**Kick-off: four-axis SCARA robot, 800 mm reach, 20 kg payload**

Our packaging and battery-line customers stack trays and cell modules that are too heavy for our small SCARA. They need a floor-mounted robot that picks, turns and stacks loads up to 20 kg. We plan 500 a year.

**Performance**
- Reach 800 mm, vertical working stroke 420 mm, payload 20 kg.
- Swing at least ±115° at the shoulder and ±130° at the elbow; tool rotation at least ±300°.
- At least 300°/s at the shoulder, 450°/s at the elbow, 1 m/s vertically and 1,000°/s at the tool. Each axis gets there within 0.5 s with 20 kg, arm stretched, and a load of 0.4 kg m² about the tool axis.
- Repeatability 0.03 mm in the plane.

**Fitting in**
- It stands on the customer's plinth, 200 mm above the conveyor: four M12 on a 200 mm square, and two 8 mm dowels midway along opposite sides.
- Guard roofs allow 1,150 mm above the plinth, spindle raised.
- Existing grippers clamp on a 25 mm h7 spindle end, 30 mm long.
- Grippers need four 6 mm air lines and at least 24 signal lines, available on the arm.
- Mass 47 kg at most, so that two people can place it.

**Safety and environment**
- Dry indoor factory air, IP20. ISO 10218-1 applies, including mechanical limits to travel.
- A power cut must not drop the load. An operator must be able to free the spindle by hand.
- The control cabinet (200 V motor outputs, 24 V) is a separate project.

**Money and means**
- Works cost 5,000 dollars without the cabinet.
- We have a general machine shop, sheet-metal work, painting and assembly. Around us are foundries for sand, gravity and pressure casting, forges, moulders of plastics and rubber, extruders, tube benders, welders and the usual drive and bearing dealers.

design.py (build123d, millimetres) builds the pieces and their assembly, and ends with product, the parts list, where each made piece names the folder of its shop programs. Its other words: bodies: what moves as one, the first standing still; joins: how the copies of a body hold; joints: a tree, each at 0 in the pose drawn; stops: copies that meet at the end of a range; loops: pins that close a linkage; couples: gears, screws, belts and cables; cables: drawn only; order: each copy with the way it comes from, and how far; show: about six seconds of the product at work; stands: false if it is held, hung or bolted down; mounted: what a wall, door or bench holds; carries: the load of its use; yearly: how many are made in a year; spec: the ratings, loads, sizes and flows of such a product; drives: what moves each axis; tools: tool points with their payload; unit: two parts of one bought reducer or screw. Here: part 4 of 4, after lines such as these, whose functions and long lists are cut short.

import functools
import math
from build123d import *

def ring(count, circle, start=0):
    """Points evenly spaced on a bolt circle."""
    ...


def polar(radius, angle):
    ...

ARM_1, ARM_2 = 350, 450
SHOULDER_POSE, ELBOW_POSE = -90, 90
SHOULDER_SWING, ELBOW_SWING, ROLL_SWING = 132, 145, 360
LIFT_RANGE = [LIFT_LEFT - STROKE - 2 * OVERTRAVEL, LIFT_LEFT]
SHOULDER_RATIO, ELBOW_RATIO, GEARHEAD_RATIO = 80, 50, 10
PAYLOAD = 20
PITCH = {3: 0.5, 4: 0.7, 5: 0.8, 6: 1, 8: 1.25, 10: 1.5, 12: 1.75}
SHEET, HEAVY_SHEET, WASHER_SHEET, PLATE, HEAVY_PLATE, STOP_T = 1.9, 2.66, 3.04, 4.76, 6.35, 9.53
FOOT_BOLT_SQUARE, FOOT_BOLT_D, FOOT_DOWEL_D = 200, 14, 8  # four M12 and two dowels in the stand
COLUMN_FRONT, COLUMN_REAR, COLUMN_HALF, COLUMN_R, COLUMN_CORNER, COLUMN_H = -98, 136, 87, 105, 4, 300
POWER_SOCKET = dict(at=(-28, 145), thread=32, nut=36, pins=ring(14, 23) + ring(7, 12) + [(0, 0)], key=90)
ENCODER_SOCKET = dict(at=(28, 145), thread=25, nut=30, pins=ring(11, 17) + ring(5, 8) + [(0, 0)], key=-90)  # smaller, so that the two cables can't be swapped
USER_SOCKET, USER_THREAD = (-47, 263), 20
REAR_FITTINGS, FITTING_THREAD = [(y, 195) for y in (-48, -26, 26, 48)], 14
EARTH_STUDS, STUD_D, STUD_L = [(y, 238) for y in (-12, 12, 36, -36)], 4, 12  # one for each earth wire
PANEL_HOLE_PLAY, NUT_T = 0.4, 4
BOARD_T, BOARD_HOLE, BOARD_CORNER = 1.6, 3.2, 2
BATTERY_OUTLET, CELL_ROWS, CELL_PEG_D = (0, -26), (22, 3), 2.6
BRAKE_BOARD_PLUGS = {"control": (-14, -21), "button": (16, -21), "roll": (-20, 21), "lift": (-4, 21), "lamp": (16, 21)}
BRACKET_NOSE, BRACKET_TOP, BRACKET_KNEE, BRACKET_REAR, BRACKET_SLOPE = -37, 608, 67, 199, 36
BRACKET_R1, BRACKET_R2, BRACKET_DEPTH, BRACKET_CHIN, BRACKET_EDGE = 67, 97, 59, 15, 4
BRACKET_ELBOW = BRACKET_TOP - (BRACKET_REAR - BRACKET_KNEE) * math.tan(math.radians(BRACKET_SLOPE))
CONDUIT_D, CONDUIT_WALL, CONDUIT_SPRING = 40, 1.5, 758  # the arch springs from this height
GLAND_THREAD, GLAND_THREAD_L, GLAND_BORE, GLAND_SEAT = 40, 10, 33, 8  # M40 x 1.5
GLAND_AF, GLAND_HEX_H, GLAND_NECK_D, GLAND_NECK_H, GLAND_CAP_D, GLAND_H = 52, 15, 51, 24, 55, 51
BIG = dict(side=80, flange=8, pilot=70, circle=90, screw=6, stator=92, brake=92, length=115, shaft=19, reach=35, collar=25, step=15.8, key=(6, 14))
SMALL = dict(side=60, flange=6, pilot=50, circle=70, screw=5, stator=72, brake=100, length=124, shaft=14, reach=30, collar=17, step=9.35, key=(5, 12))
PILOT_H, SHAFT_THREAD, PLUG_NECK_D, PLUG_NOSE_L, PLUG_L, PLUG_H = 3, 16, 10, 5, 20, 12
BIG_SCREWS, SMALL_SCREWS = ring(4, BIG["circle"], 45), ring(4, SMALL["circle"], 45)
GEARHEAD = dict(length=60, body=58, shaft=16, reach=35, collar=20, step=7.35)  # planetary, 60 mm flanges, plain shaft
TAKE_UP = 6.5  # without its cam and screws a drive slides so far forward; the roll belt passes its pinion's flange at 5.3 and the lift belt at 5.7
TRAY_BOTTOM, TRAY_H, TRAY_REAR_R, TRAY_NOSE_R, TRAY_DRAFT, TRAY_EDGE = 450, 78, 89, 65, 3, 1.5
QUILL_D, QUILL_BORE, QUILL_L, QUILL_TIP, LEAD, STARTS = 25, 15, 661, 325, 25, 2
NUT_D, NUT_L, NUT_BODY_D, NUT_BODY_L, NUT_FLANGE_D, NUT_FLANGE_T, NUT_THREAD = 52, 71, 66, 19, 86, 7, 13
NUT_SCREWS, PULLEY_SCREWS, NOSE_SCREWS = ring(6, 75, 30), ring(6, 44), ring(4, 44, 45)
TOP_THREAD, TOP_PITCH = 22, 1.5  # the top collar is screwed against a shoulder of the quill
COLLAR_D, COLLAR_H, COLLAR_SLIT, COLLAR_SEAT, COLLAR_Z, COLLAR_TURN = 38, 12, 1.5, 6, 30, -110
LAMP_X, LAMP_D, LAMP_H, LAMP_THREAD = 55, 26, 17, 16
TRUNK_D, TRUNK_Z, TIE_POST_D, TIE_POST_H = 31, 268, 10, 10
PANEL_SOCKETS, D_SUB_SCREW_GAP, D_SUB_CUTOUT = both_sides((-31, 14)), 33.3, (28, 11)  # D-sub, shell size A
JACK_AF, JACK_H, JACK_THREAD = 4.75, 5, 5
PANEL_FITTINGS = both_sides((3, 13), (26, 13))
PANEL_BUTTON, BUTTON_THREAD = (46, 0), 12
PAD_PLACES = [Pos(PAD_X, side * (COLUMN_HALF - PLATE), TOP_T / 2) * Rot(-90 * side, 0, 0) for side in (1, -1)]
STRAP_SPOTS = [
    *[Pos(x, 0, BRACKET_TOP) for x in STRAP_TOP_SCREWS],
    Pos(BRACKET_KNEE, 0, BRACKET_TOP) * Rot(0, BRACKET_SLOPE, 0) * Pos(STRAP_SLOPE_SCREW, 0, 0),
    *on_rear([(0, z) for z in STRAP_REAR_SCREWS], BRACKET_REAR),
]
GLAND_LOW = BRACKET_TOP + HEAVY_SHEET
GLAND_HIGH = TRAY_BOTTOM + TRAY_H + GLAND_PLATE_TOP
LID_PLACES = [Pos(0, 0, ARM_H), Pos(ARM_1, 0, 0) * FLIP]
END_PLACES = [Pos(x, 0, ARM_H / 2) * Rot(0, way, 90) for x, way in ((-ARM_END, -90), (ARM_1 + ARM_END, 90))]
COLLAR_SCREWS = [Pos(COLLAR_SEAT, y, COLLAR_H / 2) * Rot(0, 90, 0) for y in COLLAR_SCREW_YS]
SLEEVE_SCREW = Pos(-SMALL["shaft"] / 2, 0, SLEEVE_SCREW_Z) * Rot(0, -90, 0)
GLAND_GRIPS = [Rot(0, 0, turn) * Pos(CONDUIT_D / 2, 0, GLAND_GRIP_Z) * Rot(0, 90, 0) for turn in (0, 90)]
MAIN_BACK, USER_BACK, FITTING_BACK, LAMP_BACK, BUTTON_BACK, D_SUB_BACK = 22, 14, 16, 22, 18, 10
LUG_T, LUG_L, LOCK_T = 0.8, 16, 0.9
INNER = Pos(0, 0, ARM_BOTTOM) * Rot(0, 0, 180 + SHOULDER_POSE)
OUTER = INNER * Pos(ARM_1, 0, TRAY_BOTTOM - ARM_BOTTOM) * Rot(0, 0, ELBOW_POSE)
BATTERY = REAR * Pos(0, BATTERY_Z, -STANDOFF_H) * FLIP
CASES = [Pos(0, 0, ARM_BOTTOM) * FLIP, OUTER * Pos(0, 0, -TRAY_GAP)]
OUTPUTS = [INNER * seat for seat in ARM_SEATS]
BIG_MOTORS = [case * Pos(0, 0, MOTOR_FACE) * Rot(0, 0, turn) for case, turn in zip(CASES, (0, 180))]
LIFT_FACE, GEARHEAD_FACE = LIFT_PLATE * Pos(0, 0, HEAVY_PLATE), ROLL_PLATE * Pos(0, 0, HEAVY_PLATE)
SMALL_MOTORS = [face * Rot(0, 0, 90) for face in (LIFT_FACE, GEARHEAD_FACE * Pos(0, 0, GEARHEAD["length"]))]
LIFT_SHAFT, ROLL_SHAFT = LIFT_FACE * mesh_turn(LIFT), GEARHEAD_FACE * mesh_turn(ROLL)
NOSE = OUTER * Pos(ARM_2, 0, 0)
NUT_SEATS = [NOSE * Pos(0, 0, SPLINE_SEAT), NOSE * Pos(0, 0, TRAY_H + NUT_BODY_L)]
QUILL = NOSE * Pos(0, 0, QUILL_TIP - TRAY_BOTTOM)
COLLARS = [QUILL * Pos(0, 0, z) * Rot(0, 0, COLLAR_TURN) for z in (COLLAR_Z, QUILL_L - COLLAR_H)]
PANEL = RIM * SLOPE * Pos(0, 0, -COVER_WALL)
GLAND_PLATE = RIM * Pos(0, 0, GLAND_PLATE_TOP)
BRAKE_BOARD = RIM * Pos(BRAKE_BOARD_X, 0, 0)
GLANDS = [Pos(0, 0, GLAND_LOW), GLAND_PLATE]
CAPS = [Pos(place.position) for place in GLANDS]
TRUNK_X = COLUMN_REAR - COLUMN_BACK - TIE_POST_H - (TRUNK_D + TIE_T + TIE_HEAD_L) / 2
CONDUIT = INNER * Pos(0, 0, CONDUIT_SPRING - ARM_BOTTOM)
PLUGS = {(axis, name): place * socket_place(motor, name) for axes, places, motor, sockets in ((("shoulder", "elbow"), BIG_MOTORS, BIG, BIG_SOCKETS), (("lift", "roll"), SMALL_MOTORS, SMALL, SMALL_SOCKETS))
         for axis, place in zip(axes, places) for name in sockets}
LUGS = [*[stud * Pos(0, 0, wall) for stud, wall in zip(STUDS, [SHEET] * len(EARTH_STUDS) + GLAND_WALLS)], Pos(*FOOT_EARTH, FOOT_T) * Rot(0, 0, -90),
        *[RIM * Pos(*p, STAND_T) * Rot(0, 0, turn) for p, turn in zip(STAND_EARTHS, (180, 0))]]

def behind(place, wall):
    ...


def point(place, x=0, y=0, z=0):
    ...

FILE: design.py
def run(body, corners, radius):
    """Points and headings along straight runs through the corners, joined by arcs; a corner may be (corner, its own radius)."""
    radii = [c[1] if len(c) == 2 else radius for c in map(tuple, corners)]
    spots = [Vector(c[0] if len(c) == 2 else c) for c in map(tuple, corners)]
    ways = [(b - a).normalized() for a, b in zip(spots, spots[1:])]
    out = [(spots[0], ways[0])]
    for spot, r, before, after in zip(spots[1:], radii[1:], ways, ways[1:]):
        half = math.radians(before.get_angle(after)) / 2
        between = (before + after).normalized()
        start = spot - before * r * math.tan(half)
        out += [(start, before), (start + (before + between).normalized() * 2 * r * math.sin(half / 2), between), (spot + after * r * math.tan(half), after)]
    out.append((spots[-1], ways[-1]))
    apart = [b for a, b in zip([None, *out], out) if not a or (b[0] - a[0]).dot(a[1]) > 1]
    return [[body, [round(v, 2) for v in p], [round(v, 4) for v in way]] for p, way in apart]


def bend_radius(d):
    return 3.2 * d


def lead(body, d, finish, corners):
    return {"d": d, "finish": finish, "through": run(body, corners, bend_radius(d))}


def in_arm(*points):
    return [point(OUTER, *p) for p in points]


def approach(place, clear):
    """The last straight of a lead, down the z axis of the place where it ends."""
    return [point(place, z=clear), point(place)]


def plug_end(axis, name, clear):
    return approach(PLUGS[axis, name] * Pos(PLUG_L - 4, 0, PLUG_H / 2) * Rot(0, 90, 0), clear)


def lug_end(k, clear):
    return approach(LUGS[k] * Pos(LUG_L, 0, 2.6) * Rot(0, 90, 0), clear)


def board_end(name, clear):
    return approach(BRAKE_BOARD * Pos(*BRAKE_BOARD_PLUGS[name], BOARD_T), clear)


def panel_end(spot, back, clear):
    return approach(behind(PANEL * Pos(*spot), back), clear)


def rear_end(spot, back, lane, across=0, up=0):
    """From the back of a part in the connector plate into the column."""
    y, z = spot[0] + across, spot[1] + up
    return [(COLUMN_REAR + SHEET - back, y, z), (lane, y, z)]


DUCT_Z, TROUGH_X, HEAD_Z = 310, 176, 569


def in_bundle(slot, d):
    """Eleven leads lie against the trunk tie, and three in their middle."""
    return (ring(11, TRUNK_D - d, 16) + ring(3, 6.6, 30))[slot]


def harness(d, finish, slot, start, level, end):
    """From the connector plate through bracket and conduit into the outer arm, where it levels out at that height."""
    u, v = in_bundle(slot, d)
    depth = BRACKET_REAR - TROUGH_X + u
    slope = math.radians(BRACKET_SLOPE)
    elbow_z = BRACKET_ELBOW - depth * math.tan(math.pi / 4 - slope / 2)
    head_z = HEAD_Z - 0.75 * u
    base = [*start, (TRUNK_X - u, v, TRUNK_Z - 13), ((TRUNK_X - u, v, DUCT_Z + u), 35 + u), ((TROUGH_X - u, v, DUCT_Z + u), 35 - u), ((TROUGH_X - u, v, elbow_z), BRACKET_R2 - depth),
            (TROUGH_X - u - (head_z - elbow_z) / math.tan(slope), v, head_z), (-u, v, head_z), (-u, v, GLAND_LOW - GLAND_THREAD_L + 4)]
    arch = [(point(CONDUIT, ARM_1 / 2 - x, u, z), CONDUIT.orientation.Z, angle) for angle in range(0, 181, 20) for x, z in [polar(ARM_1 / 2 - v, angle)]]
    over = [["conduit", [round(c, 2) for c in p], [round(c * math.sin(math.radians(angle)), 4) for c in polar(1, turn)] + [round(math.cos(math.radians(angle)), 4)]] for p, turn, angle in arch]
    drop = in_arm((u, v, GLAND_HIGH - TRAY_BOTTOM), (u, v, level))
    return {"d": d, "finish": finish, "through": run("frame", base, bend_radius(d)) + over + run("outer arm", drop + end, bend_radius(d))}


POWER, SIGNAL, CONTROL, AIR, EARTH = "orange rubber", "violet rubber", "black rubber", "blue plastic", "green and yellow plastic"
BOND_WAY = [(73, -18, 597), (170, -18, 506), (158, -11, 349), (153, -19, 308), (57, -28, 285), (51, -31, 268), (91, -39, 208)]  # beside the harness, down the bracket
POWER_IN, ENCODER_IN = POWER_SOCKET["at"], ENCODER_SOCKET["at"]
CABLES = [
    # In the column the leads hang in loops, so that the connector plate comes out 70 mm
    lead("frame", 6.5, POWER, [*plug_end("shoulder", "power", 19)[::-1], (38, 74, 107), (32, 8, 91), *rear_end(POWER_IN, MAIN_BACK, 85, 0, -9)[::-1]]),
    lead("frame", 5, SIGNAL, [*plug_end("shoulder", "encoder", 23)[::-1], (92, -49, 75), (112, -34, 50), *rear_end(ENCODER_IN, MAIN_BACK, 89, 0, -7)[::-1]]),
    lead("frame", 3, "red rubber", [*approach(BATTERY * Pos(*BATTERY_OUTLET, BOARD_T), 20)[::-1], *rear_end(ENCODER_IN, MAIN_BACK, 100)[::-1]]),
    lead("frame", 3, EARTH, [*lug_end(0, 8)[::-1], (111, -12, 185), *rear_end(POWER_IN, MAIN_BACK, 95, 8, 8)[::-1]]),
    lead("frame", 3, EARTH, [*lug_end(1, 10)[::-1], (128, 10, 180), (112, -15, 183), (55, 48, 101), (67, 64, 74), *lug_end(6, 30)]),
    lead("frame", 3, EARTH, [*lug_end(4, 6)[::-1], *BOND_WAY, *lug_end(3, 14)]),
    lead("outer arm", 3, EARTH, [*lug_end(5, 12)[::-1], *in_arm((-8, -52, 245), (2, -67, 92)), *lug_end(7, 14)]),
    harness(6.5, POWER, 2, [*rear_end(POWER_IN, MAIN_BACK, 66, 0, 9), (122, 39, 179)], 233,
            [*in_arm((63, 29, 217), (70, 33, 187), (-11, 61, 155)), *plug_end("elbow", "power", 23)]),
    harness(5, SIGNAL, 6, [*rear_end(ENCODER_IN, MAIN_BACK, 79, 0, 7), (69, -29, 192)], 239,
            [*in_arm((33, -28, 224), (64, -35, 212), (70, -52, 189)), *plug_end("elbow", "encoder", 26)]),
    harness(6.5, POWER, 0, [*rear_end(POWER_IN, MAIN_BACK, 73, 9), (56, 28, 206)], 239,
            [*in_arm((66, 41, 226), (80, 59, 211), (130, 44, 160)), *plug_end("lift", "power", 14)]),
    harness(5, SIGNAL, 11, [*rear_end(ENCODER_IN, MAIN_BACK, 69, -7), (47, 11, 189)], 237,
            [*in_arm((45, 38, 233), (56, 42, 224)), *plug_end("lift", "encoder", 71)]),
    harness(6.5, POWER, 1, [*rear_end(POWER_IN, MAIN_BACK, 54, -9), (102, 15, 205)], 243,
            [*in_arm((19, 27, 234), (67, 41, 204)), *plug_end("roll", "power", 19)]),
    harness(5, SIGNAL, 12, [*rear_end(ENCODER_IN, MAIN_BACK, 59, 7), (90, -10, 216)], 234,
            [*in_arm((58, 24, 225)), *plug_end("roll", "encoder", 22)]),
    harness(5, CONTROL, 13, [*rear_end(POWER_IN, MAIN_BACK, 102), (39, -32, 194)], 230,
            [*in_arm((47, 44, 211), (161, 56, 182), (205, 43, 161)), *board_end("control", 25)]),
    harness(5, "grey rubber", 3, [*rear_end(USER_SOCKET, USER_BACK, 85, 3), (95, -30, 224), (119, 27, 205)], 246,
            [*in_arm((-1, 23, 240), (8, 42, 237), (28, 46, 219), (203, 48, 195)), *panel_end(PANEL_SOCKETS[0], D_SUB_BACK, 22)]),
    harness(5, "grey rubber", 5, [*rear_end(USER_SOCKET, USER_BACK, 97, -3), (83, -30, 207), (124, -29, 208)], 231,
            [*in_arm((96, -49, 222), (158, -49, 234), (169, -41, 225), (211, -35, 190)), *panel_end(PANEL_SOCKETS[1], D_SUB_BACK, 15)]),
    harness(3, EARTH, 4, [*lug_end(2, 16)[::-1], (100, 47, 188), (107, 28, 181), (118, -9, 217)], 249,
            [*in_arm((1, -13, 228), (67, -38, 201)), *lug_end(8, 16)]),

    harness(6, AIR, 7, [*rear_end(REAR_FITTINGS[0], FITTING_BACK, 63), (82, -70, 237), (112, -26, 240)], 245,
            [*in_arm((5, -23, 238), (107, -61, 196), (203, -41, 176), (234, -8, 168)), *panel_end(PANEL_FITTINGS[0], FITTING_BACK, 18)]),
    harness(6, AIR, 8, [*rear_end(REAR_FITTINGS[1], FITTING_BACK, 99), (73, -38, 155), (118, -71, 180)], 242,
            [*in_arm((35, -27, 232), (70, -45, 218), (110, -45, 211), (207, -47, 179)), *panel_end(PANEL_FITTINGS[1], FITTING_BACK, 23)]),
    harness(6, AIR, 9, [*rear_end(REAR_FITTINGS[2], FITTING_BACK, 95), (54, 3, 181), (73, -27, 228)], 241,
            [*in_arm((47, -17, 233), (56, -23, 223), (86, -35, 219), (203, -37, 185)), *panel_end(PANEL_FITTINGS[2], FITTING_BACK, 25)]),
    harness(6, AIR, 10, [*rear_end(REAR_FITTINGS[3], FITTING_BACK, 88), (69, 56, 221), (42, 15, 217)], 236,
            [*in_arm((100, -47, 197), (163, -58, 203), (180, -44, 200), (201, -51, 197)), *panel_end(PANEL_FITTINGS[3], FITTING_BACK, 28)]),
    lead("outer arm", 4, CONTROL, [*plug_end("lift", "brake", 31)[::-1], *board_end("lift", 26)]),
    lead("outer arm", 4, CONTROL, [*plug_end("roll", "brake", 9)[::-1], *in_arm((184, 57, 208), (206, 45, 172)), *board_end("roll", 33)]),
    lead("outer arm", 3, CONTROL, [*approach(behind(GLAND_PLATE * Pos(LAMP_X, 0), LAMP_BACK), 9)[::-1], *in_arm((82, -31, 196), (120, -41, 187), (224, -31, 143)), *board_end("lamp", 22)]),
    lead("outer arm", 3, CONTROL, [*panel_end(PANEL_BUTTON, BUTTON_BACK, 7)[::-1], *board_end("button", 31)]),
]


# The parts list
def made(name, material, finish, **more):
    return {name: {"folder": name.lower().replace(" ", "_"), "material": material, "finish": finish, **more}}


def bought(what, material, finish, grams, *threads, **more):
    return {"bought": what, "material": material, "finish": finish, "grams": grams, **({"threads": [t for group in threads for t in group]} if threads else {}), **more}


def thread(d, start, end, points=((0, 0),), male=False, pitch=None):
    return [{"male": male, "d": d, "pitch": pitch or PITCH[d], "from": [x, y, start], "to": [x, y, end]} for x, y in points]


def cross_thread(d, places, length):
    return [{"male": False, "d": d, "pitch": PITCH[d], "from": list(point(place, z=length)), "to": list(point(place))} for place in places]


def panel_part(what, material, finish, grams, d, pitch, back):
    return bought(what, material, finish, grams, thread(d, 0, -back, male=True, pitch=pitch))


def locknut(d, pitch, grams):
    return bought(f"hex lock nut M{d}x{pitch}", "brass", "nickel", grams, thread(d, 0, NUT_T, pitch=pitch))


def screws(standard, *names, finish="black steel"):
    return {name: {"bought": standard, "finish": finish} for name in names}


def strain_wave(axis, ratio, torque):
    unit = f"strain wave reducer, high-torque cup component set 32, {ratio} to 1, {torque} N m, bore 19"
    return {f"{axis} circular spline": bought(unit, "cast iron", "grey steel", 445), f"{axis} flexspline": bought(unit, "alloy steel", "bright steel", 178),
            f"{axis} wave generator": bought(unit, "bearing steel", "bright steel", 267)}


def each(name, first, last=None):
    return [f"{name}-{k}" for k in range(first, (last or first) + 1)]


def share(name, count, k):
    """The copies of the k-th of several like units."""
    return each(name, k * count + 1, (k + 1) * count)


WHITE, GREY = "#f2f2f0 paint", "#d6d6d2 paint"
ROLLER = "crossed roller bearing 80 x 120 x 16, split outer ring, 42.1 kN, sealed and greased"
JOINT_MOTOR = "AC servo motor 80 mm, 750 W, 200 V, 2.39 N m, 4.8 A, with thermal protector and multi-turn absolute encoder"
QUILL_MOTOR = "AC servo motor 60 mm, 400 W, 200 V, 1.27 N m, 2.8 A, with 24 V 7 W spring brake 1.5 N m, thermal protector and multi-turn absolute encoder"
PLANETARY = "precision planetary gearbox 60 mm, 10 to 1, 40 N m, backlash 3 arcmin, output on taper rollers for 2800 N radial"
BALL_SCREW = "ball screw spline 25 x 25, hollow, neck M22 x 1.5, matched with its rotary screw nut and its rotary spline nut with retained balls and counterbored flange"
SWIVEL = "swivel conduit gland M40 x 1.5 for 40 mm tube, nickel-plated, with gripping or floating cap and sprung earth contact"
AXES = ("Shoulder", "Elbow")
X, Y, Z, BELOW = [1, 0, 0], [0, 1, 0], [0, 0, 1], [0, 0, -1]


def way(place, z=1):
    return [round(v, 5) for v in point(place, z=z) - point(place)]


def put(copies, towards=None, travel=40):
    return {"put": [copies] if isinstance(copies, str) else copies, **({"from": towards, "travel": travel} if towards else {})}


def module_steps(k):
    """Builds the reducer and motor of J1 (0) or J2 (1)."""
    n, axis, motor, out = k + 1, AXES[k], way(CASES[k]), way(CASES[k], -1)
    return [
        {"group": f"{axis} motor", "steps": [
            put(f"Motor flange-{n}"), put(f"Motor seal-{n}", out),
            put([f"Joint motor {part}-{n}" for part in ("stator", "rotor", "encoder")], motor, 60), put(share("Joint motor screw", 4, k), motor, 130),
            {"put": [f"Joint motor key-{n}"], "path": [list(point(BIG_MOTORS[k], 8) - point(BIG_MOTORS[k])), [40 * v for v in out]]},
            put(f"{axis} wave generator-1", out), put(f"Shaft washer-{n}", out), put(f"Shaft screw-{n}", out), put(f"O ring-{2 * n}", out)]},
        {"group": f"{axis} output", "steps": [
            put(f"Output flange-{n}"), put([f"Roller outer ring-{n}", f"Roller inner ring-{n}"], motor), put(f"Bearing clamp-{n}", motor),
            put(share("Output screw", 8, k), out), put(f"Output dowel-{n}", out)]},
        {"group": f"{axis} module", "steps": [
            put(f"Gear housing-{n}"), put(f"Housing dowel-{n}", motor, 50), put(f"Output seal-{n}", out, 50),
            put(f"@{axis} output", out, 60), put(f"Bearing cap-{n}", out), put(share("Bearing screw", 12, k), out),
            put(f"{axis} flexspline-1", motor), put(f"Flexspline washer-{n}", motor), put(share("Flexspline screw", 8, k), motor, 60),
            put(f"O ring-{2 * n - 1}", motor), put(f"{axis} circular spline-1", motor), put(share("Spline screw", 8, k), motor),
            put(f"@{axis} motor", motor), put(share("Motor flange screw", 4, k), motor, 170)]},
    ]


def quill_motor(n):
    return [f"Quill motor {part}-{n}" for part in ("stator", "rotor", "brake", "encoder")]


def outward(place):
    return list(point(place, 1) - point(place))


def drive_steps(group, k):
    """The drive is lowered into its slack belt ahead of its place and drawn back; then its cam goes in and tensions the belt."""
    return [{"put": [f"@{group}"], "path": [[TAKE_UP * v for v in outward(OUTER)], [0, 0, 80]]}, put(share("Motor plate washer", 4, k), Z), put(share("Motor plate screw", 4, k), Z, 50),
            put(f"Tension cam-{k + 1}", Z), put(f"Cam screw-{k + 1}", Z)]


def gland_steps(n, plate, *cap):
    earth = len(EARTH_STUDS) + n
    return [put(plate), put(f"Earth stud-{earth}", Z), put([f"Gland body-{n}", f"Swivel bush-{n}", f"Gland contact-{n}", *cap], Z), put(f"Gland washer-{n}", BELOW), put(f"Gland nut-{n}", BELOW),
            *[put(f"Earth {part}-{earth}", BELOW) for part in ("lug", "washer", "nut")]]


# Each plug's copy, its place, and the motor's part that takes it
PLUG_COPIES = [(axis, f"{piece}-{n}", PLUGS[axis, name], f"{'Joint' if axis in ('shoulder', 'elbow') else 'Quill'} motor {part}-{1 if axis in ('shoulder', 'lift') else 2}")
               for name, piece, part in (("power", "Motor plug", "stator"), ("brake", "Brake plug", "brake"), ("encoder", "Encoder plug", "encoder"))
               for n, axis in enumerate([axis for axis, kind in PLUGS if kind == name], 1)]


def plug_steps(*axes):
    return [put(copy, way(place), 8) for axis, copy, place, _ in PLUG_COPIES if axis in axes]


FRONT, FACE_UP, FACE_DOWN = [-1, 0, 0], way(PANEL), way(PANEL, -1)
ORDER = [
    put("Foot plate-1"), put("Toothed washer-1", Z), put("Earth lug-7", Z), put("Earth washer-7", Z), put("Earth screw-1", Z),
    {"group": "Column", "steps": [put("Column-1"), put(each("Column dowel", 1, 2), BELOW)]},
    put("@Column", Z), put(each("Column screw", 1, 6), BELOW),
    put(each("Column dowel", 3, 4), Z), put("Tie post-1", FRONT), put("Trunk tie-1", FRONT), put("Tie screw-1", FRONT),
    *module_steps(0),
    {"group": "Shoulder", "steps": [
        put("Top plate-1"), put("@Shoulder module", Z, 240), put(share("Housing washer", 12, 0), BELOW, 60), put(share("Housing screw", 12, 0), BELOW, 60), *plug_steps("shoulder"),
        *[step for k, place in enumerate(PAD_PLACES) for step in (put(f"Stop pad-{k + 1}", way(place)), put(share("Pad screw", 2, k), way(place)))]]},
    put("@Shoulder", Z, 220), put(each("Column screw", 7, 12), Z),
    {"group": "Inner arm", "steps": [
        put("Inner arm-1"), put("Stop post-1", BELOW), put("Stop ring-1", BELOW), put("Stop bar-1", [-v for v in outward(INNER)], 250), put("Post screw-1", BELOW, 60),
        put("Stop bar-2", outward(INNER), 240), put(each("Stop screw", 1, 2), Z)]},
    put("@Inner arm", Z), put("Arm washer-1", Z, 110), put(share("Arm screw", 8, 0), Z, 110),
    *module_steps(1),
    {"group": "Quill", "steps": [
        put(["Quill-1", "Screw nut-1", "Screw nut bearing-1"]), put("Nut housing-1", BELOW, 240), put("Buffer cap-1", Z, 440), put(each("Buffer cap screw", 1, 6), Z), put("Buffer-2", Z, 420),
        put("Lift pulley-1", BELOW, 210), put("Lift belt-1", BELOW, 210), put("Lift flange-1", BELOW, 210), put(each("Lift pulley screw", 1, 6), BELOW),
        put("Top collar-1", Z), put("Collar screw-2", way(COLLARS[1] * COLLAR_SCREWS[1]))]},
    {"group": "Roll pulley", "steps": [put("Roll pulley-1"), put("Roll flange-1", BELOW), put(each("Roll flange screw", 1, 6), BELOW)]},
    {"group": "Lift drive", "steps": [
        put("Lift motor plate-1"), put(quill_motor(1), Z), put(each("Lift motor screw", 1, 4), Z, 130), put("Quill motor key-1", outward(LIFT_SHAFT), 70),
        put("Lift pinion-1", BELOW), put("Shaft washer-3", BELOW), put("Shaft screw-3", BELOW)]},
    {"group": "Roll motor", "steps": [put(quill_motor(2)), put("Quill motor key-2", outward(SMALL_MOTORS[1]))]},
    {"group": "Roll drive", "steps": [
        put("Roll motor plate-1"), put(["Gearhead case-1", "Gearhead input-1", "Gearhead output-1"], Z, 50), put(each("Gearhead screw", 1, 4), BELOW),
        put("Roll pinion-1", BELOW), put("Locking bush-1", BELOW),
        put("@Roll motor", Z), put(each("Roll motor screw", 1, 4), Z, 130), put("Sleeve screw-1", way(SMALL_MOTORS[1] * SLEEVE_SCREW))]},
    {"group": "Gland plate", "steps": [*gland_steps(2, "Gland plate-1", "Floating cap-1", "Conduit cushion-1"), put("Lamp-1", Z), put("Lamp nut-1", BELOW)]},
    {"group": "Panel", "steps": [
        put("User panel-1"), put(each("D sub socket", 1, 2), FACE_UP), put(each("D sub screw", 1, 4), FACE_UP), put(each("Air fitting", 5, 8), FACE_UP),
        put(each("Fitting nut", 5, 8), FACE_DOWN), put("Release button-1", FACE_UP), put("Button nut-1", FACE_DOWN)]},
    {"group": "Outer arm", "steps": [
        put("Tray-1"), put("@Elbow module", BELOW, 220), put(share("Housing washer", 12, 1), Z, 90), put(share("Housing screw", 12, 1), Z, 90),
        put("Stop plate-1", BELOW), put(each("Stop plate screw", 1, 4), BELOW), put(each("Stop strip", 1, 2), BELOW),
        put(["Spline nut bearing-1", "Spline nut-1"], Z, 120), put(each("Nut flange screw", 1, 6), Z, 90),
        put("Nose boss-1", BELOW), put(each("Nose screw", 1, 4), BELOW), put("Buffer-1", BELOW), put("Under cover-1", BELOW, 50), put(each("Under cover screw", 1, 4), BELOW),
        put("@Roll pulley", Z, 70), put(each("Roll pulley screw", 1, 6), Z, 60), put("Roll belt-1", Z, 70),
        put("@Quill", Z, 220), put(each("Nut housing screw", 1, 6), Z), put("Stop collar-1", BELOW, 50), put("Collar screw-1", way(COLLARS[0] * COLLAR_SCREWS[0])),
        *drive_steps("Roll drive", 1), *drive_steps("Lift drive", 0),
        put("Brake board-1", Z), put(each("Brake board screw", 1, 2), Z), *plug_steps("elbow", "lift", "roll"),
        *[step for n, leg in enumerate(("Stand leg-1", "Stand leg-2", "Rear strip-1"), 1)
          for step in ({"group": f"Leg {n}", "steps": [put(leg), put(share("Stand nut", 2, n - 1), BELOW)]}, put(f"@Leg {n}", Z, 200))],
        put(each("Earth lug", 8, 9), Z), put(each("Earth washer", 8, 9), Z), put([*each("Stand screw", 1, 4), "Rear strip screw-1"], Z),
        put("@Panel", Z, 150), put("Panel foot screw-1", Z), {"put": each("Branch tie", 1, 2), "in_place": "tied"}, put("@Gland plate", Z), put(each("Gland plate screw", 1, 6), Z)]},
    put("@Outer arm", Z), put("Arm washer-2", BELOW, 110), put(share("Arm screw", 8, 1), BELOW, 110),
    *[step for k, place in enumerate(LID_PLACES) for step in (put(f"Lid-{k + 1}", way(INNER * place), 20), put(share("Lid screw", 4, k), way(INNER * place), 20))],
    *[step for k, place in enumerate(END_PLACES) for step in (put(f"End plate-{k + 1}", way(INNER * place)), put(share("End plate screw", 4, k), way(INNER * place)))],
    put("Cover-1", Z, 470), put(each("Cover screw", 1, 4), Z, 200), put(each("Panel screw", 1, 4), FACE_UP),
    put(each("Bracket dowel", 1, 2), X), put("Bracket-1", X, 250), put(each("Bracket screw", 1, 4), X, 90),
    {"group": "Bracket cover", "steps": gland_steps(1, "Bracket cover-1", "Gland cap-1")},
    put("@Bracket cover", Z), *[put(share("Bracket cover screw", 2, k), way(spot)) for k, spot in enumerate(STRAP_SPOTS)],
    put("Conduit-1", Z, 60), *[put(f"Conduit screw-{n}", way(CAPS[0] * spot), 15) for n, spot in enumerate(GLAND_GRIPS, 1)],
    {"group": "Connector plate", "steps": [
        put("Connector plate-1"), put(each("Standoff", 1, 4), X), put(each("Earth stud", 1, 4), X),
        put(["Power socket-1", "Encoder socket-1", "User socket-1"], X), put(["Socket nut-1", "Encoder socket nut-1", "User socket nut-1"], FRONT),
        put(each("Air fitting", 1, 4), X), put(each("Fitting nut", 1, 4), FRONT), *[put(each(f"Earth {part}", 1, 4), FRONT) for part in ("lug", "washer", "nut")],
        put("Battery board-1", FRONT), put(each("Battery board screw", 1, 4), FRONT)]},
    put("@Connector plate", X, 70), put(each("Connector plate screw", 1, 6), X),
]


def output_side(k):
    n = k + 1
    return [f"Output flange-{n}", f"Roller inner ring-{n}", f"{AXES[k]} flexspline-1", f"Flexspline washer-{n}", f"Output dowel-{n}", f"Bearing clamp-{n}", f"Arm washer-{n}",
            *share("Output screw", 8, k), *share("Flexspline screw", 8, k), *share("Arm screw", 8, k)]


def input_side(k):
    return [f"{name}-{k + 1}" for name in ("Joint motor rotor", "Joint motor key", "Shaft washer", "Shaft screw")] + [f"{AXES[k]} wave generator-1"]


def hinge(name, on, moves, place, swing=None, pose=0):
    return {"name": name, "type": "hinge", "on": on, "moves": moves, "at": list(point(place)), "axis": Z, **({"range": [-swing - pose, swing - pose]} if swing else {})}


product = {
    "name": "Four-axis SCARA robot, 800 mm, 20 kg",
    "yearly": 500,
    "pieces": {
        **made("Foot plate", "aluminium 6061-T6", GREY), **made("Column", "aluminium 6063-T6", WHITE), **made("Top plate", "aluminium 6061-T6", GREY),
        **made("Stop pad", "mild steel S235", "zinc steel"), **made("Connector plate", "steel DC01", "zinc steel"),
        **made("Bracket", "aluminium A356", "#c6c6c3 paint"), **made("Bracket cover", "steel DC01", "#9a9a98 paint"), **made("Conduit", "stainless steel 304", "chrome"),
        **made("Gear housing", "aluminium 6061-T6", "black anodised aluminium"), **made("Output flange", "steel C45", "bright steel"), **made("Motor flange", "aluminium 6061-T6", "aluminium"),
        **made("Flexspline washer", "steel C45", "bright steel"), **made("Shaft washer", "steel C45", "zinc steel"), **made("Arm washer", "steel C45", "zinc steel"),
        **made("Bearing cap", "aluminium 6061-T6", "black anodised aluminium"), **made("Bearing clamp", "steel C45", "bright steel"),
        **made("Stop post", "steel C45", "blackened steel"), **made("Stop bar", "structural steel S355", "zinc steel"),
        **made("Stop ring", "TPU", "black rubber"), **made("Stop strip", "TPU", "black rubber"),
        **made("Inner arm", "aluminium 6063-T6", WHITE), **made("End plate", "aluminium 6061-T6", GREY), **made("Lid", "aluminium 6061-T6", "#e4e4e1 paint"),
        **made("Tray", "aluminium A356", GREY), **made("Stop plate", "mild steel S235", "blackened steel"),
        **made("Lift motor plate", "mild steel S235", "zinc steel"), **made("Roll motor plate", "mild steel S235", "zinc steel"),
        **made("Tension cam", "free-cutting steel 11SMnPb30", "blackened steel"),
        **made("Top collar", "free-cutting steel 11SMnPb30", "nickel"), **made("Buffer cap", "steel C45", "blackened steel"),
        **made("Nut housing", "aluminium 6061-T6", "aluminium"), **made("Lift pulley", "aluminium 6061-T6", "aluminium"), **made("Roll pulley", "aluminium 6061-T6", "aluminium"),
        **made("Lift flange", "aluminium 6061-T6", "aluminium"), **made("Roll flange", "aluminium 6061-T6", "aluminium"),
        **made("Stop collar", "free-cutting steel 11SMnPb30", "nickel"), **made("Buffer", "rubber NBR", "black rubber"), **made("Nose boss", "aluminium 6061-T6", GREY),
        **made("Under cover", "ABS", "#d6d6d2 plastic"), **made("Cover", "ABS", "#dadad6 plastic"), **made("User panel", "steel DC01", "#59616c paint"),
        **made("Stand leg", "structural steel S355", "zinc steel"), **made("Rear strip", "steel DC01", GREY), **made("Gland plate", "mild steel S235", "#55565a paint"),
        **made("Battery board", "FR4", "green"), **made("Brake board", "FR4", "green"),
        **strain_wave("Shoulder", SHOULDER_RATIO, 153), **strain_wave("Elbow", ELBOW_RATIO, 99),
        "Roller outer ring": bought(ROLLER, "bearing steel", "ground steel", 402.4),
        "Roller inner ring": bought(ROLLER, "bearing steel", "ground steel", 297.6),
        "Output seal": bought("rotary shaft seal 55 x 72 x 8, type A, nbr", "rubber", "black rubber", 29),
        "Motor seal": bought("rotary shaft seal 25 x 40 x 7, type A, nbr", "rubber", "black rubber", 10),
        "O ring": {"bought": "ORING 85x1.5"},
        "Joint motor stator": bought(JOINT_MOTOR, "aluminium", "black paint", 1500),
        "Joint motor rotor": bought(JOINT_MOTOR, "steel", "bright steel", 700, thread(5, -BIG["reach"], SHAFT_THREAD - BIG["reach"])),
        "Joint motor encoder": bought(JOINT_MOTOR, "PBT", "black plastic", 100),
        "Quill motor stator": bought(QUILL_MOTOR, "aluminium", "black paint", 760),
        "Quill motor rotor": bought(QUILL_MOTOR, "steel", "bright steel", 330, thread(5, -SMALL["reach"], SHAFT_THREAD - SMALL["reach"])),
        "Quill motor brake": bought(QUILL_MOTOR, "steel", "grey steel", 350),
        "Quill motor encoder": bought(QUILL_MOTOR, "PBT", "black plastic", 60),
        "Motor plug": bought("keyed angle plug for servo motor power, round, 4 poles, 250 V 15 A", "PBT", "black plastic", 10),
        "Brake plug": bought("keyed angle plug for servo motor brakes, oblong, 2 poles, 30 V 3 A", "PBT", "black plastic", 8),
        "Encoder plug": bought("keyed angle plug for servo motor encoders, square, 7 poles, 30 V 1 A", "PBT", "black plastic", 9),
        "Joint motor key": bought("parallel key DIN6885 A 6 x 6 x 14, steel C45", "steel", "bright steel", 3.6),
        "Quill motor key": bought("parallel key DIN6885 A 5 x 5 x 12, steel C45", "steel", "bright steel", 2.1),
        "Locking bush": bought("keyless shaft clamp, cone locking bush 16 x 32 x 17, self-centring, four M4, 80 N m", "steel", "bright steel", 75),
        "Gearhead case": bought(PLANETARY, "steel", "aluminium", 990, thread(5, 0, 13, SMALL_SCREWS), thread(5, GEARHEAD["length"], GEARHEAD["length"] - 13, SMALL_SCREWS)),
        "Gearhead input": bought(PLANETARY, "steel", "bright steel", 65, cross_thread(4, [SLEEVE_SCREW], 5.5)),
        "Gearhead output": bought(PLANETARY, "steel", "bright steel", 230),
        "Lift pinion": bought("timing pulley AT5, zero gap, 24 teeth, 16 mm belt, bore 14, keyway", "aluminium 6061", "aluminium", 51),
        "Roll pinion": bought("timing pulley AT5, zero gap, 30 teeth, 32 mm belt, bore 16, seat 32 for a locking bush", "steel", "blackened steel", 280),
        "Lift belt": bought("timing belt AT5, 16 wide, endless, 690 long, 138 teeth, steel cords, 44 N/cm a tooth", "polyurethane", "black rubber", 38, flexible=True),
        "Roll belt": bought("timing belt AT5, 32 wide, endless, 875 long, 175 teeth, steel cords, 44 N/cm a tooth", "polyurethane", "black rubber", 96, flexible=True),
        "Quill": bought(BALL_SCREW, "bearing steel", "#c9cacb steel", 1540, thread(TOP_THREAD, QUILL_L - COLLAR_H, QUILL_L, male=True, pitch=TOP_PITCH)),
        "Screw nut": bought(BALL_SCREW, "bearing steel", "ground steel", 400, thread(5, 0, NUT_THREAD, PULLEY_SCREWS)),
        "Screw nut bearing": bought(BALL_SCREW, "bearing steel", "ground steel", 330),
        "Spline nut": bought(BALL_SCREW, "bearing steel", "ground steel", 520, thread(5, NUT_L, NUT_L - NUT_THREAD, PULLEY_SCREWS), thread(4, 0, NUT_THREAD, NOSE_SCREWS)),
        "Spline nut bearing": bought(BALL_SCREW, "bearing steel", "ground steel", 330),
        "Gland body": panel_part(SWIVEL, "aluminium", "aluminium", 55, GLAND_THREAD, 1.5, GLAND_THREAD_L),
        "Swivel bush": bought(SWIVEL, "acetal", "black plastic", 8),
        "Gland cap": bought(SWIVEL, "aluminium", "aluminium", 85, cross_thread(5, GLAND_GRIPS, (GLAND_CAP_D - CONDUIT_D) / 2)),
        "Floating cap": bought(SWIVEL, "aluminium", "aluminium", 55),
        "Conduit cushion": bought(SWIVEL, "rubber foam", "black rubber", 4),
        "Gland contact": bought(SWIVEL, "phosphor bronze", "nickel", 1, flexible=True),
        "Gland washer": bought("serrated earthing washer for M40 glands", "stainless steel", "bright steel", 6),
        "Gland nut": locknut(GLAND_THREAD, 1.5, 20),
        "Power socket": panel_part("circular panel connector M32, 4 x 4 motor poles 250 V 25 A and 5 control poles, with earth pole", "zinc", "nickel", 90, POWER_SOCKET["thread"], 1.5, MAIN_BACK),
        "Encoder socket": panel_part("circular panel connector M25, 4 x 4 encoder poles and screen, 60 V 3 A", "zinc", "nickel", 55, ENCODER_SOCKET["thread"], 1.5, MAIN_BACK),
        "Socket nut": locknut(POWER_SOCKET["thread"], 1.5, 11),
        "Encoder socket nut": locknut(ENCODER_SOCKET["thread"], 1.5, 9),
        "User socket": panel_part("circular panel connector M20, 30 poles, 30 V 1 A, with dust cap", "zinc", "#b4b4b1 plastic", 45, USER_THREAD, 1.5, USER_BACK),
        "User socket nut": locknut(USER_THREAD, 1.5, 6),
        "Air fitting": panel_part("bulkhead push-in union M14 for 6 mm tube, 10 bar", "brass", "nickel", 24, FITTING_THREAD, 1, FITTING_BACK),
        "Fitting nut": locknut(FITTING_THREAD, 1, 3),
        "Lamp": panel_part("dome signal lamp, LED, yellow, 24 V 20 mA, M16", "PC", "#d9c419 plastic", 14, LAMP_THREAD, 1, LAMP_BACK),
        "Lamp nut": locknut(LAMP_THREAD, 1, 4),
        "Release button": panel_part("panel push button switch 12 mm, momentary, 24 V 2 A", "aluminium", "black plastic", 9, BUTTON_THREAD, 1, BUTTON_BACK),
        "Button nut": locknut(BUTTON_THREAD, 1, 3),
        "D sub socket": bought("D-sub socket, 15 poles, 30 V 1 A", "PBT", "black plastic", 9),
        "D sub screw": bought("D-sub jack post, 4-40 UNC inside, M3 stud", "brass", "nickel", 0.9, thread(3, 0, -JACK_THREAD, male=True)),
        "Earth lug": bought("crimp ring terminal M4, 1.5-2.5 mm2", "copper", "tin", 1),
        "Earth washer": bought("spring lock washer DIN127 B M4", "spring steel", "zinc steel", 0.2),
        "Toothed washer": bought("serrated lock washer DIN6798 A M4", "spring steel", "zinc steel", 0.1),
        "Trunk tie": bought("nylon harness tie 4.8 wide with M5 mounting eye, for bundles to 50 mm", "pa66", "natural white nylon", 1.53),
        "Branch tie": bought("nylon harness tie 4.8 wide, for bundles to 50 mm", "pa66", "natural white nylon", 1.45, flexible=True),
        "Nut flange screw": bought("low head socket cap screw DIN7984 M5x12, class 10.9", "steel", "black steel", 3, thread(5, 0, -12, male=True)),
        "Tie post": bought("spacer sleeve 10 x 10 for M5", "steel", "zinc steel", 4.4),
        "Stand nut": {"bought": "CLINCH M4"}, "Standoff": {"bought": "STANDOFF M3x8"}, "Earth stud": {"bought": "STUD M4x12"}, "Earth nut": {"bought": "ISO4032 M4"},
        "Motor plate washer": {"bought": "ISO7089 M5"}, "Housing washer": {"bought": "ISO7089 M6"},
        **screws("ISO2338 5x12", "Column dowel", "Bracket dowel", "Housing dowel", "Output dowel", finish="bright steel"),
        **screws("ISO4762 M12x50", "Post screw"), **screws("ISO4762 M10x25", "Stop screw"), **screws("ISO4762 M8x30", "Arm screw"),
        **screws("ISO4762 M8x25", "Column screw"), **screws("ISO4762 M8x20", "Flexspline screw"),
        **screws("ISO4762 M6x25", "Housing screw", "Bracket screw"), **screws("ISO4762 M6x20", "Joint motor screw"),
        **screws("ISO4762 M5x40", "Motor flange screw"), **screws("ISO4762 M5x25", "Spline screw"),
        **screws("ISO4762 M5x20", "Buffer cap screw", "Motor plate screw", "Lift pulley screw", "Output screw"),
        **screws("ISO4762 M5x16", "Shaft screw", "End plate screw", "Roll pulley screw", "Roll motor screw"),
        **screws("ISO4762 M5x12", "Lift motor screw", "Panel foot screw"), **screws("ISO4762 M4x30", "Nut housing screw"), **screws("ISO4762 M4x12", "Collar screw"),
        **screws("ISO10642 M8x20", "Stop plate screw"), **screws("ISO10642 M5x16", "Bearing screw", "Gearhead screw"), **screws("ISO10642 M4x12", "Pad screw", "Nose screw"),
        **screws("ISO10642 M3x10", "Roll flange screw"), **screws("ISO4762 M3x20", "Cam screw"),
        **screws("ISO7380 M4x10", "Connector plate screw", "Earth screw", "Bracket cover screw", "Lid screw", "Stand screw", "Rear strip screw", "Under cover screw", finish="zinc steel"),
        **screws("ISO7380 M4x10", "Gland plate screw", "Cover screw"), **screws("ISO7380 M5x20", "Tie screw"),
        **screws("ISO4026 M5x6", "Conduit screw", finish="zinc steel"), **screws("ISO4026 M4x5", "Sleeve screw"),
        **screws("ISO7380 M3x6", "Battery board screw", "Panel screw", finish="zinc steel"), **screws("ISO7380 M3x8", "Brake board screw", finish="zinc steel"),
    },
    "bodies": {
        "frame": ["Foot plate-1", "Column-1", "Top plate-1"],
        "shoulder rotor": input_side(0),
        "inner arm": ["Inner arm-1", *output_side(0), *output_side(1), *each("Stop screw", 1, 2), *each("Stop bar", 1, 2), "Stop post-1", "Stop ring-1", "Post screw-1",
                      *each("End plate", 1, 2), *each("End plate screw", 1, 8), *each("Lid", 1, 2), *each("Lid screw", 1, 8)],
        "conduit": ["Conduit-1", "Gland cap-1", "Floating cap-1", "Conduit cushion-1", *each("Conduit screw", 1, 2)],
        "outer arm": [
            "Tray-1", "Gear housing-2", "Housing dowel-2", "Output seal-2", "Roller outer ring-2", "Bearing cap-2", "Elbow circular spline-1", "Motor flange-2", "Motor seal-2",
            "Joint motor stator-2", "Joint motor encoder-2", "Buffer-2", "Earth stud-6", "Earth nut-6", *[f"Earth {part}-{n}" for part in ("lug", "washer") for n in (6, 8, 9)],
            *[copy for name, count in (("Housing screw", 12), ("Housing washer", 12), ("Bearing screw", 12), ("O ring", 2), ("Spline screw", 8), ("Motor flange screw", 4), ("Joint motor screw", 4),
                                       ("Air fitting", 4), ("Fitting nut", 4), ("Gland body", 1), ("Swivel bush", 1), ("Gland contact", 1), ("Gland washer", 1), ("Gland nut", 1)) for copy in share(name, count, 1)],
            *[f"{name}-1" for name in ("Stop plate", "Spline nut bearing", "Screw nut bearing", "Nut housing", "Buffer cap", "Lift belt", "Roll belt", "Lift motor plate", "Roll motor plate", "Gearhead case",
                                       "Brake board", "Rear strip", "Rear strip screw", "Gland plate", "Lamp", "Lamp nut", "Cover", "User panel", "Panel foot screw", "Release button", "Button nut", "Under cover")],
            *[copy for name, count in (("Stop plate screw", 4), ("Stop strip", 2), ("Nut flange screw", 6), ("Buffer cap screw", 6), ("Nut housing screw", 6), ("Motor plate washer", 8), ("Motor plate screw", 8),
                                       ("Tension cam", 2), ("Cam screw", 2), ("Quill motor stator", 2), ("Quill motor brake", 2), ("Quill motor encoder", 2), ("Lift motor screw", 4), ("Roll motor screw", 4), ("Gearhead screw", 4),
                                       ("Brake board screw", 2), ("Stand leg", 2), ("Stand nut", 6), ("Stand screw", 4), ("Branch tie", 2), ("Gland plate screw", 6), ("Cover screw", 4), ("Panel screw", 4),
                                       ("D sub socket", 2), ("D sub screw", 4), ("Under cover screw", 4)) for copy in each(name, 1, count)],
            *[copy for axis, copy, _, _ in PLUG_COPIES if axis != "shoulder"]],
        "elbow rotor": input_side(1),
        "spline nut": ["Spline nut-1", "Roll pulley-1", *each("Roll pulley screw", 1, 6), "Roll flange-1", *each("Roll flange screw", 1, 6), "Nose boss-1", *each("Nose screw", 1, 4), "Buffer-1"],
        "quill": ["Quill-1", "Stop collar-1", "Top collar-1", *each("Collar screw", 1, 2)],
        "screw nut": ["Screw nut-1", "Lift pulley-1", "Lift flange-1", *each("Lift pulley screw", 1, 6)],
        "lift rotor": ["Quill motor rotor-1", "Quill motor key-1", "Lift pinion-1", "Shaft washer-3", "Shaft screw-3"],
        "gearhead shaft": ["Gearhead output-1", "Roll pinion-1", "Locking bush-1"],
        "roll rotor": ["Quill motor rotor-2", "Quill motor key-2", "Gearhead input-1", "Sleeve screw-1"],
    },
    "joins": [
        *[[f"Column dowel-{n}", "Column-1", "press"] for n in range(1, 5)],
        *[[f"Bracket dowel-{n}", "Column-1", "press"] for n in (1, 2)],
        *[[f"{part}-{n}", f"{seat}-{n}", "press"] for n in (1, 2) for part, seat in
          (("Housing dowel", "Gear housing"), ("Output dowel", "Output flange"), ("Output seal", "Gear housing"), ("Motor seal", "Motor flange"))],
        # Standoffs, studs and stand nuts clinch themselves: the sheet flows into their undercuts
        *[[post, "Connector plate-1", "press"] for post in each("Standoff", 1, 4) + each("Earth stud", 1, 4)],
        ["Earth stud-5", "Bracket cover-1", "press"], ["Earth stud-6", "Gland plate-1", "press"],
        *[[nut, leg, "press"] for k, leg in enumerate(("Stand leg-1", "Stand leg-2", "Rear strip-1")) for nut in share("Stand nut", 2, k)],
        # The plugs are pushed home and latch
        *[[copy, socket, "press"] for _, copy, _, socket in PLUG_COPIES],
        ["Stop collar-1", "Quill-1", "clamp"], ["Top collar-1", "Quill-1", "clamp"],
        ["Locking bush-1", "Gearhead output-1", "clamp"], ["Locking bush-1", "Roll pinion-1", "clamp"], ["Conduit cushion-1", "Conduit-1", "press"],
        ["Buffer-1", "Nose boss-1", "glue"], ["Buffer-2", "Buffer cap-1", "glue"], ["Stop ring-1", "Stop post-1", "glue"], *[[strip, "Stop plate-1", "glue"] for strip in each("Stop strip", 1, 2)],
        *[[f"Branch tie-{n}", f"Stand leg-{n}", "tie"] for n in (1, 2)],
    ],
    # The ranges of shoulder and elbow are the controller's. The stop ring meets the pads at 132.8 degrees and the post at 136.5, 2.3 short of the bracket;
    #   the stop screws meet the strips at 147 degrees, and the steel 18 mm further on at 155.4.
    # The controller slows each axis toward its ends. The urethane takes a stall or the rest of a braked overrun; a run at full speed lands on the steel, and the stop is then renewed.
    # Each range is whole, though the controller also bars the poses that fold the outer arm into the bracket behind the pedestal
    # The lift's range runs from buffer to buffer, and its working stroke ends 5 mm short of each. Its last 64 mm take the quill below the foot's face, so the robot stands on a plinth.
    # To set the zeros, the notches of top plate, inner arm, tray and nose boss are lined up, and the stop collar is brought to its buffer.
    "joints": [
        hinge("shoulder", "frame", "inner arm", OUTPUTS[0], SHOULDER_SWING, SHOULDER_POSE),
        hinge("elbow", "inner arm", "outer arm", OUTPUTS[1], ELBOW_SWING, ELBOW_POSE),
        hinge("roll", "outer arm", "spline nut", NUT_SEATS[0], ROLL_SWING),
        {"name": "lift", "type": "slide", "on": "spline nut", "moves": "quill", "at": list(point(NOSE)), "axis": Z, "range": LIFT_RANGE},
        hinge("conduit", "frame", "conduit", GLANDS[0]),
        hinge("shoulder rotor", "frame", "shoulder rotor", BIG_MOTORS[0]),
        hinge("elbow rotor", "outer arm", "elbow rotor", BIG_MOTORS[1]),
        hinge("screw nut", "outer arm", "screw nut", NUT_SEATS[1]),
        hinge("lift rotor", "outer arm", "lift rotor", LIFT_FACE),
        hinge("gearhead shaft", "outer arm", "gearhead shaft", GEARHEAD_FACE),
        hinge("roll rotor", "outer arm", "roll rotor", SMALL_MOTORS[1]),
    ],
    "stops": [{"joint": "lift", "at": LIFT_RANGE[1], "between": ["Stop collar-1", "Buffer-1"]}, {"joint": "lift", "at": LIFT_RANGE[0], "between": ["Top collar-1", "Buffer-2"]}],
    "loops": [{"between": ["conduit", "outer arm"], "at": list(point(GLANDS[1])), "axis": Z}],
    "couples": [
        {"follows": "shoulder rotor", "drive": "shoulder", "ratio": -SHOULDER_RATIO, "between": ["Shoulder wave generator-1", "Shoulder flexspline-1"], "unit": True},
        {"follows": "elbow rotor", "drive": "elbow", "ratio": ELBOW_RATIO, "between": ["Elbow wave generator-1", "Elbow flexspline-1"], "unit": True},
        # The lift motor also turns the screw nut once for each turn of the roll, so that the quill keeps its height
        {"follows": "screw nut", "drive": "lift", "ratio": -360 / LEAD, "between": ["Screw nut-1", "Quill-1"], "unit": True},
        {"follows": "lift rotor", "drive": "screw nut", "between": ["Lift pinion-1", "Lift pulley-1"], "belt": "Lift belt-1"},
        {"follows": "gearhead shaft", "drive": "roll", "between": ["Roll pinion-1", "Roll pulley-1"], "belt": "Roll belt-1"},
        {"follows": "roll rotor", "drive": "gearhead shaft", "ratio": GEARHEAD_RATIO, "between": ["Gearhead input-1", "Gearhead output-1"], "unit": True},
    ],
    "drives": [
        {"joint": "shoulder", "by": ["Joint motor stator-1", "Joint motor rotor-1"], "rated": 140, "peak": 390, "speed": 340, "brake": False},
        {"joint": "elbow", "by": ["Joint motor stator-2", "Joint motor rotor-2"], "rated": 80, "peak": 220, "speed": 550, "brake": False},
        {"joint": "lift", "by": ["Quill motor stator-1", "Quill motor rotor-1"], "rated": 460, "peak": 1300, "speed": 1250, "brake": True, "with": "roll"},
        {"joint": "roll", "by": ["Quill motor stator-2", "Quill motor rotor-2"], "rated": 18, "peak": 48, "speed": 1125, "brake": True},
    ],
    "tools": [{"on": "Quill-1", "at": list(point(QUILL)), "payload_kg": PAYLOAD}],
    # Supply, all from the controller's cabinet, which is left out:
    #   motor rails, four three-phase outputs of 200 V: J1 and J2 4.8 A rated, 15 A peak; J3 and J4 2.8 A, 9 A peak. Power socket to each motor's plug, orange, screened, 4 x 0.5 mm2 with earth.
    #   5 V 0.2 A and a serial pair for each encoder: encoder socket to each encoder's plug, violet, screened, with two more cores for the battery.
    #   3.6 V from two lithium cells on the battery board, 0.2 mA: red lead to the back of the encoder socket. Each cell has its diode, so they are changed one after the other with the power off.
    #   24 V 1 A: power socket to the brake board, black control cable, with the controller's two brake outputs, which are relay contacts, and its lamp output.
    #     From the board, black leads to the J3 and J4 brakes (0.3 A each), the lamp (20 mA) and the release button, which opens both brakes.
    #   The two-channel stop circuit in the cabinet brakes all four motors, then cuts their rails and both brake outputs; the board's 33 V clamps let the springs close the brakes in about 20 ms.
    #     Without power each drive shorts its motor through a resistor, which brakes J1 and J2 and slows the quill when the button opens its brake.
    #   The cabinet holds the mains fuses and each drive's current limit; the brake board fuses the release line at 1.1 A.
    #   Earth, green and yellow: four studs on the connector plate, one each for the power socket's earth pole and the wires to the foot plate, the outer arm's stand and the bracket cover;
    #     one more wire from the stand to the gland plate. A serrated washer on a bare spot bonds each gland's body to its plate, the sprung contact its cap, and two set screws the conduit.
    #   User lines: two grey cables from the user socket to the D-sub sockets; four blue air tubes.
    #   All leads are rated for torsion, and lie loose and greased from the trunk tie to the branch ties: the 277 degrees of J1 and J2 together spread over 1.2 m.
    "cables": CABLES,

    # The harness is plugged and tied in the outer arm first. Its tail is led up through the gland plate and the cover, threaded through the conduit and the bracket's gland,
    #   laid in the open trough and tied in the column; its contacts are crimped and pushed into the sockets last, with the connector plate held out on the leads' loops.
    # The screw nut never leaves the quill, and the spline nut keeps its balls. Each cam is turned until its belt rings true, then the plate's screws and the cam's are tightened.
    # The bearing clamp's screws, class 12.9, are tightened crosswise in stages to 5 N m, and the bearing cap's, class 10.9, to 7 N m.
    # Both strain wave sets are greased before their motors go on, and every screw in a joint module, a cam or a pulley, or on a shaft, gets thread locker.
    "order": ORDER,
    "show": [
        {"move": {"shoulder": 55, "elbow": -45, "roll": 90}, "seconds": 1.1},
        {"move": {"lift": -290}, "seconds": 0.7},
        {"move": {"lift": 20}, "seconds": 0.7},
        {"move": {"shoulder": 150, "elbow": -150, "roll": -180}, "seconds": 1.4},
        {"move": {"lift": -290}, "seconds": 0.7},
        {"move": {"lift": 0}, "seconds": 0.7},
        {"move": {"shoulder": 0, "elbow": 0, "roll": 0}, "seconds": 1.4},
    ],
    "stands": False,
    "mounted": ["Foot plate-1"],
    "carries": [{"on": ["Quill-1"], "newtons": round(9.81 * PAYLOAD)}],
    "spec": {"grams": 47000, "ip": 20, "mates": [["Foot plate-1", f"holes {FOOT_BOLT_SQUARE}"]]},
}
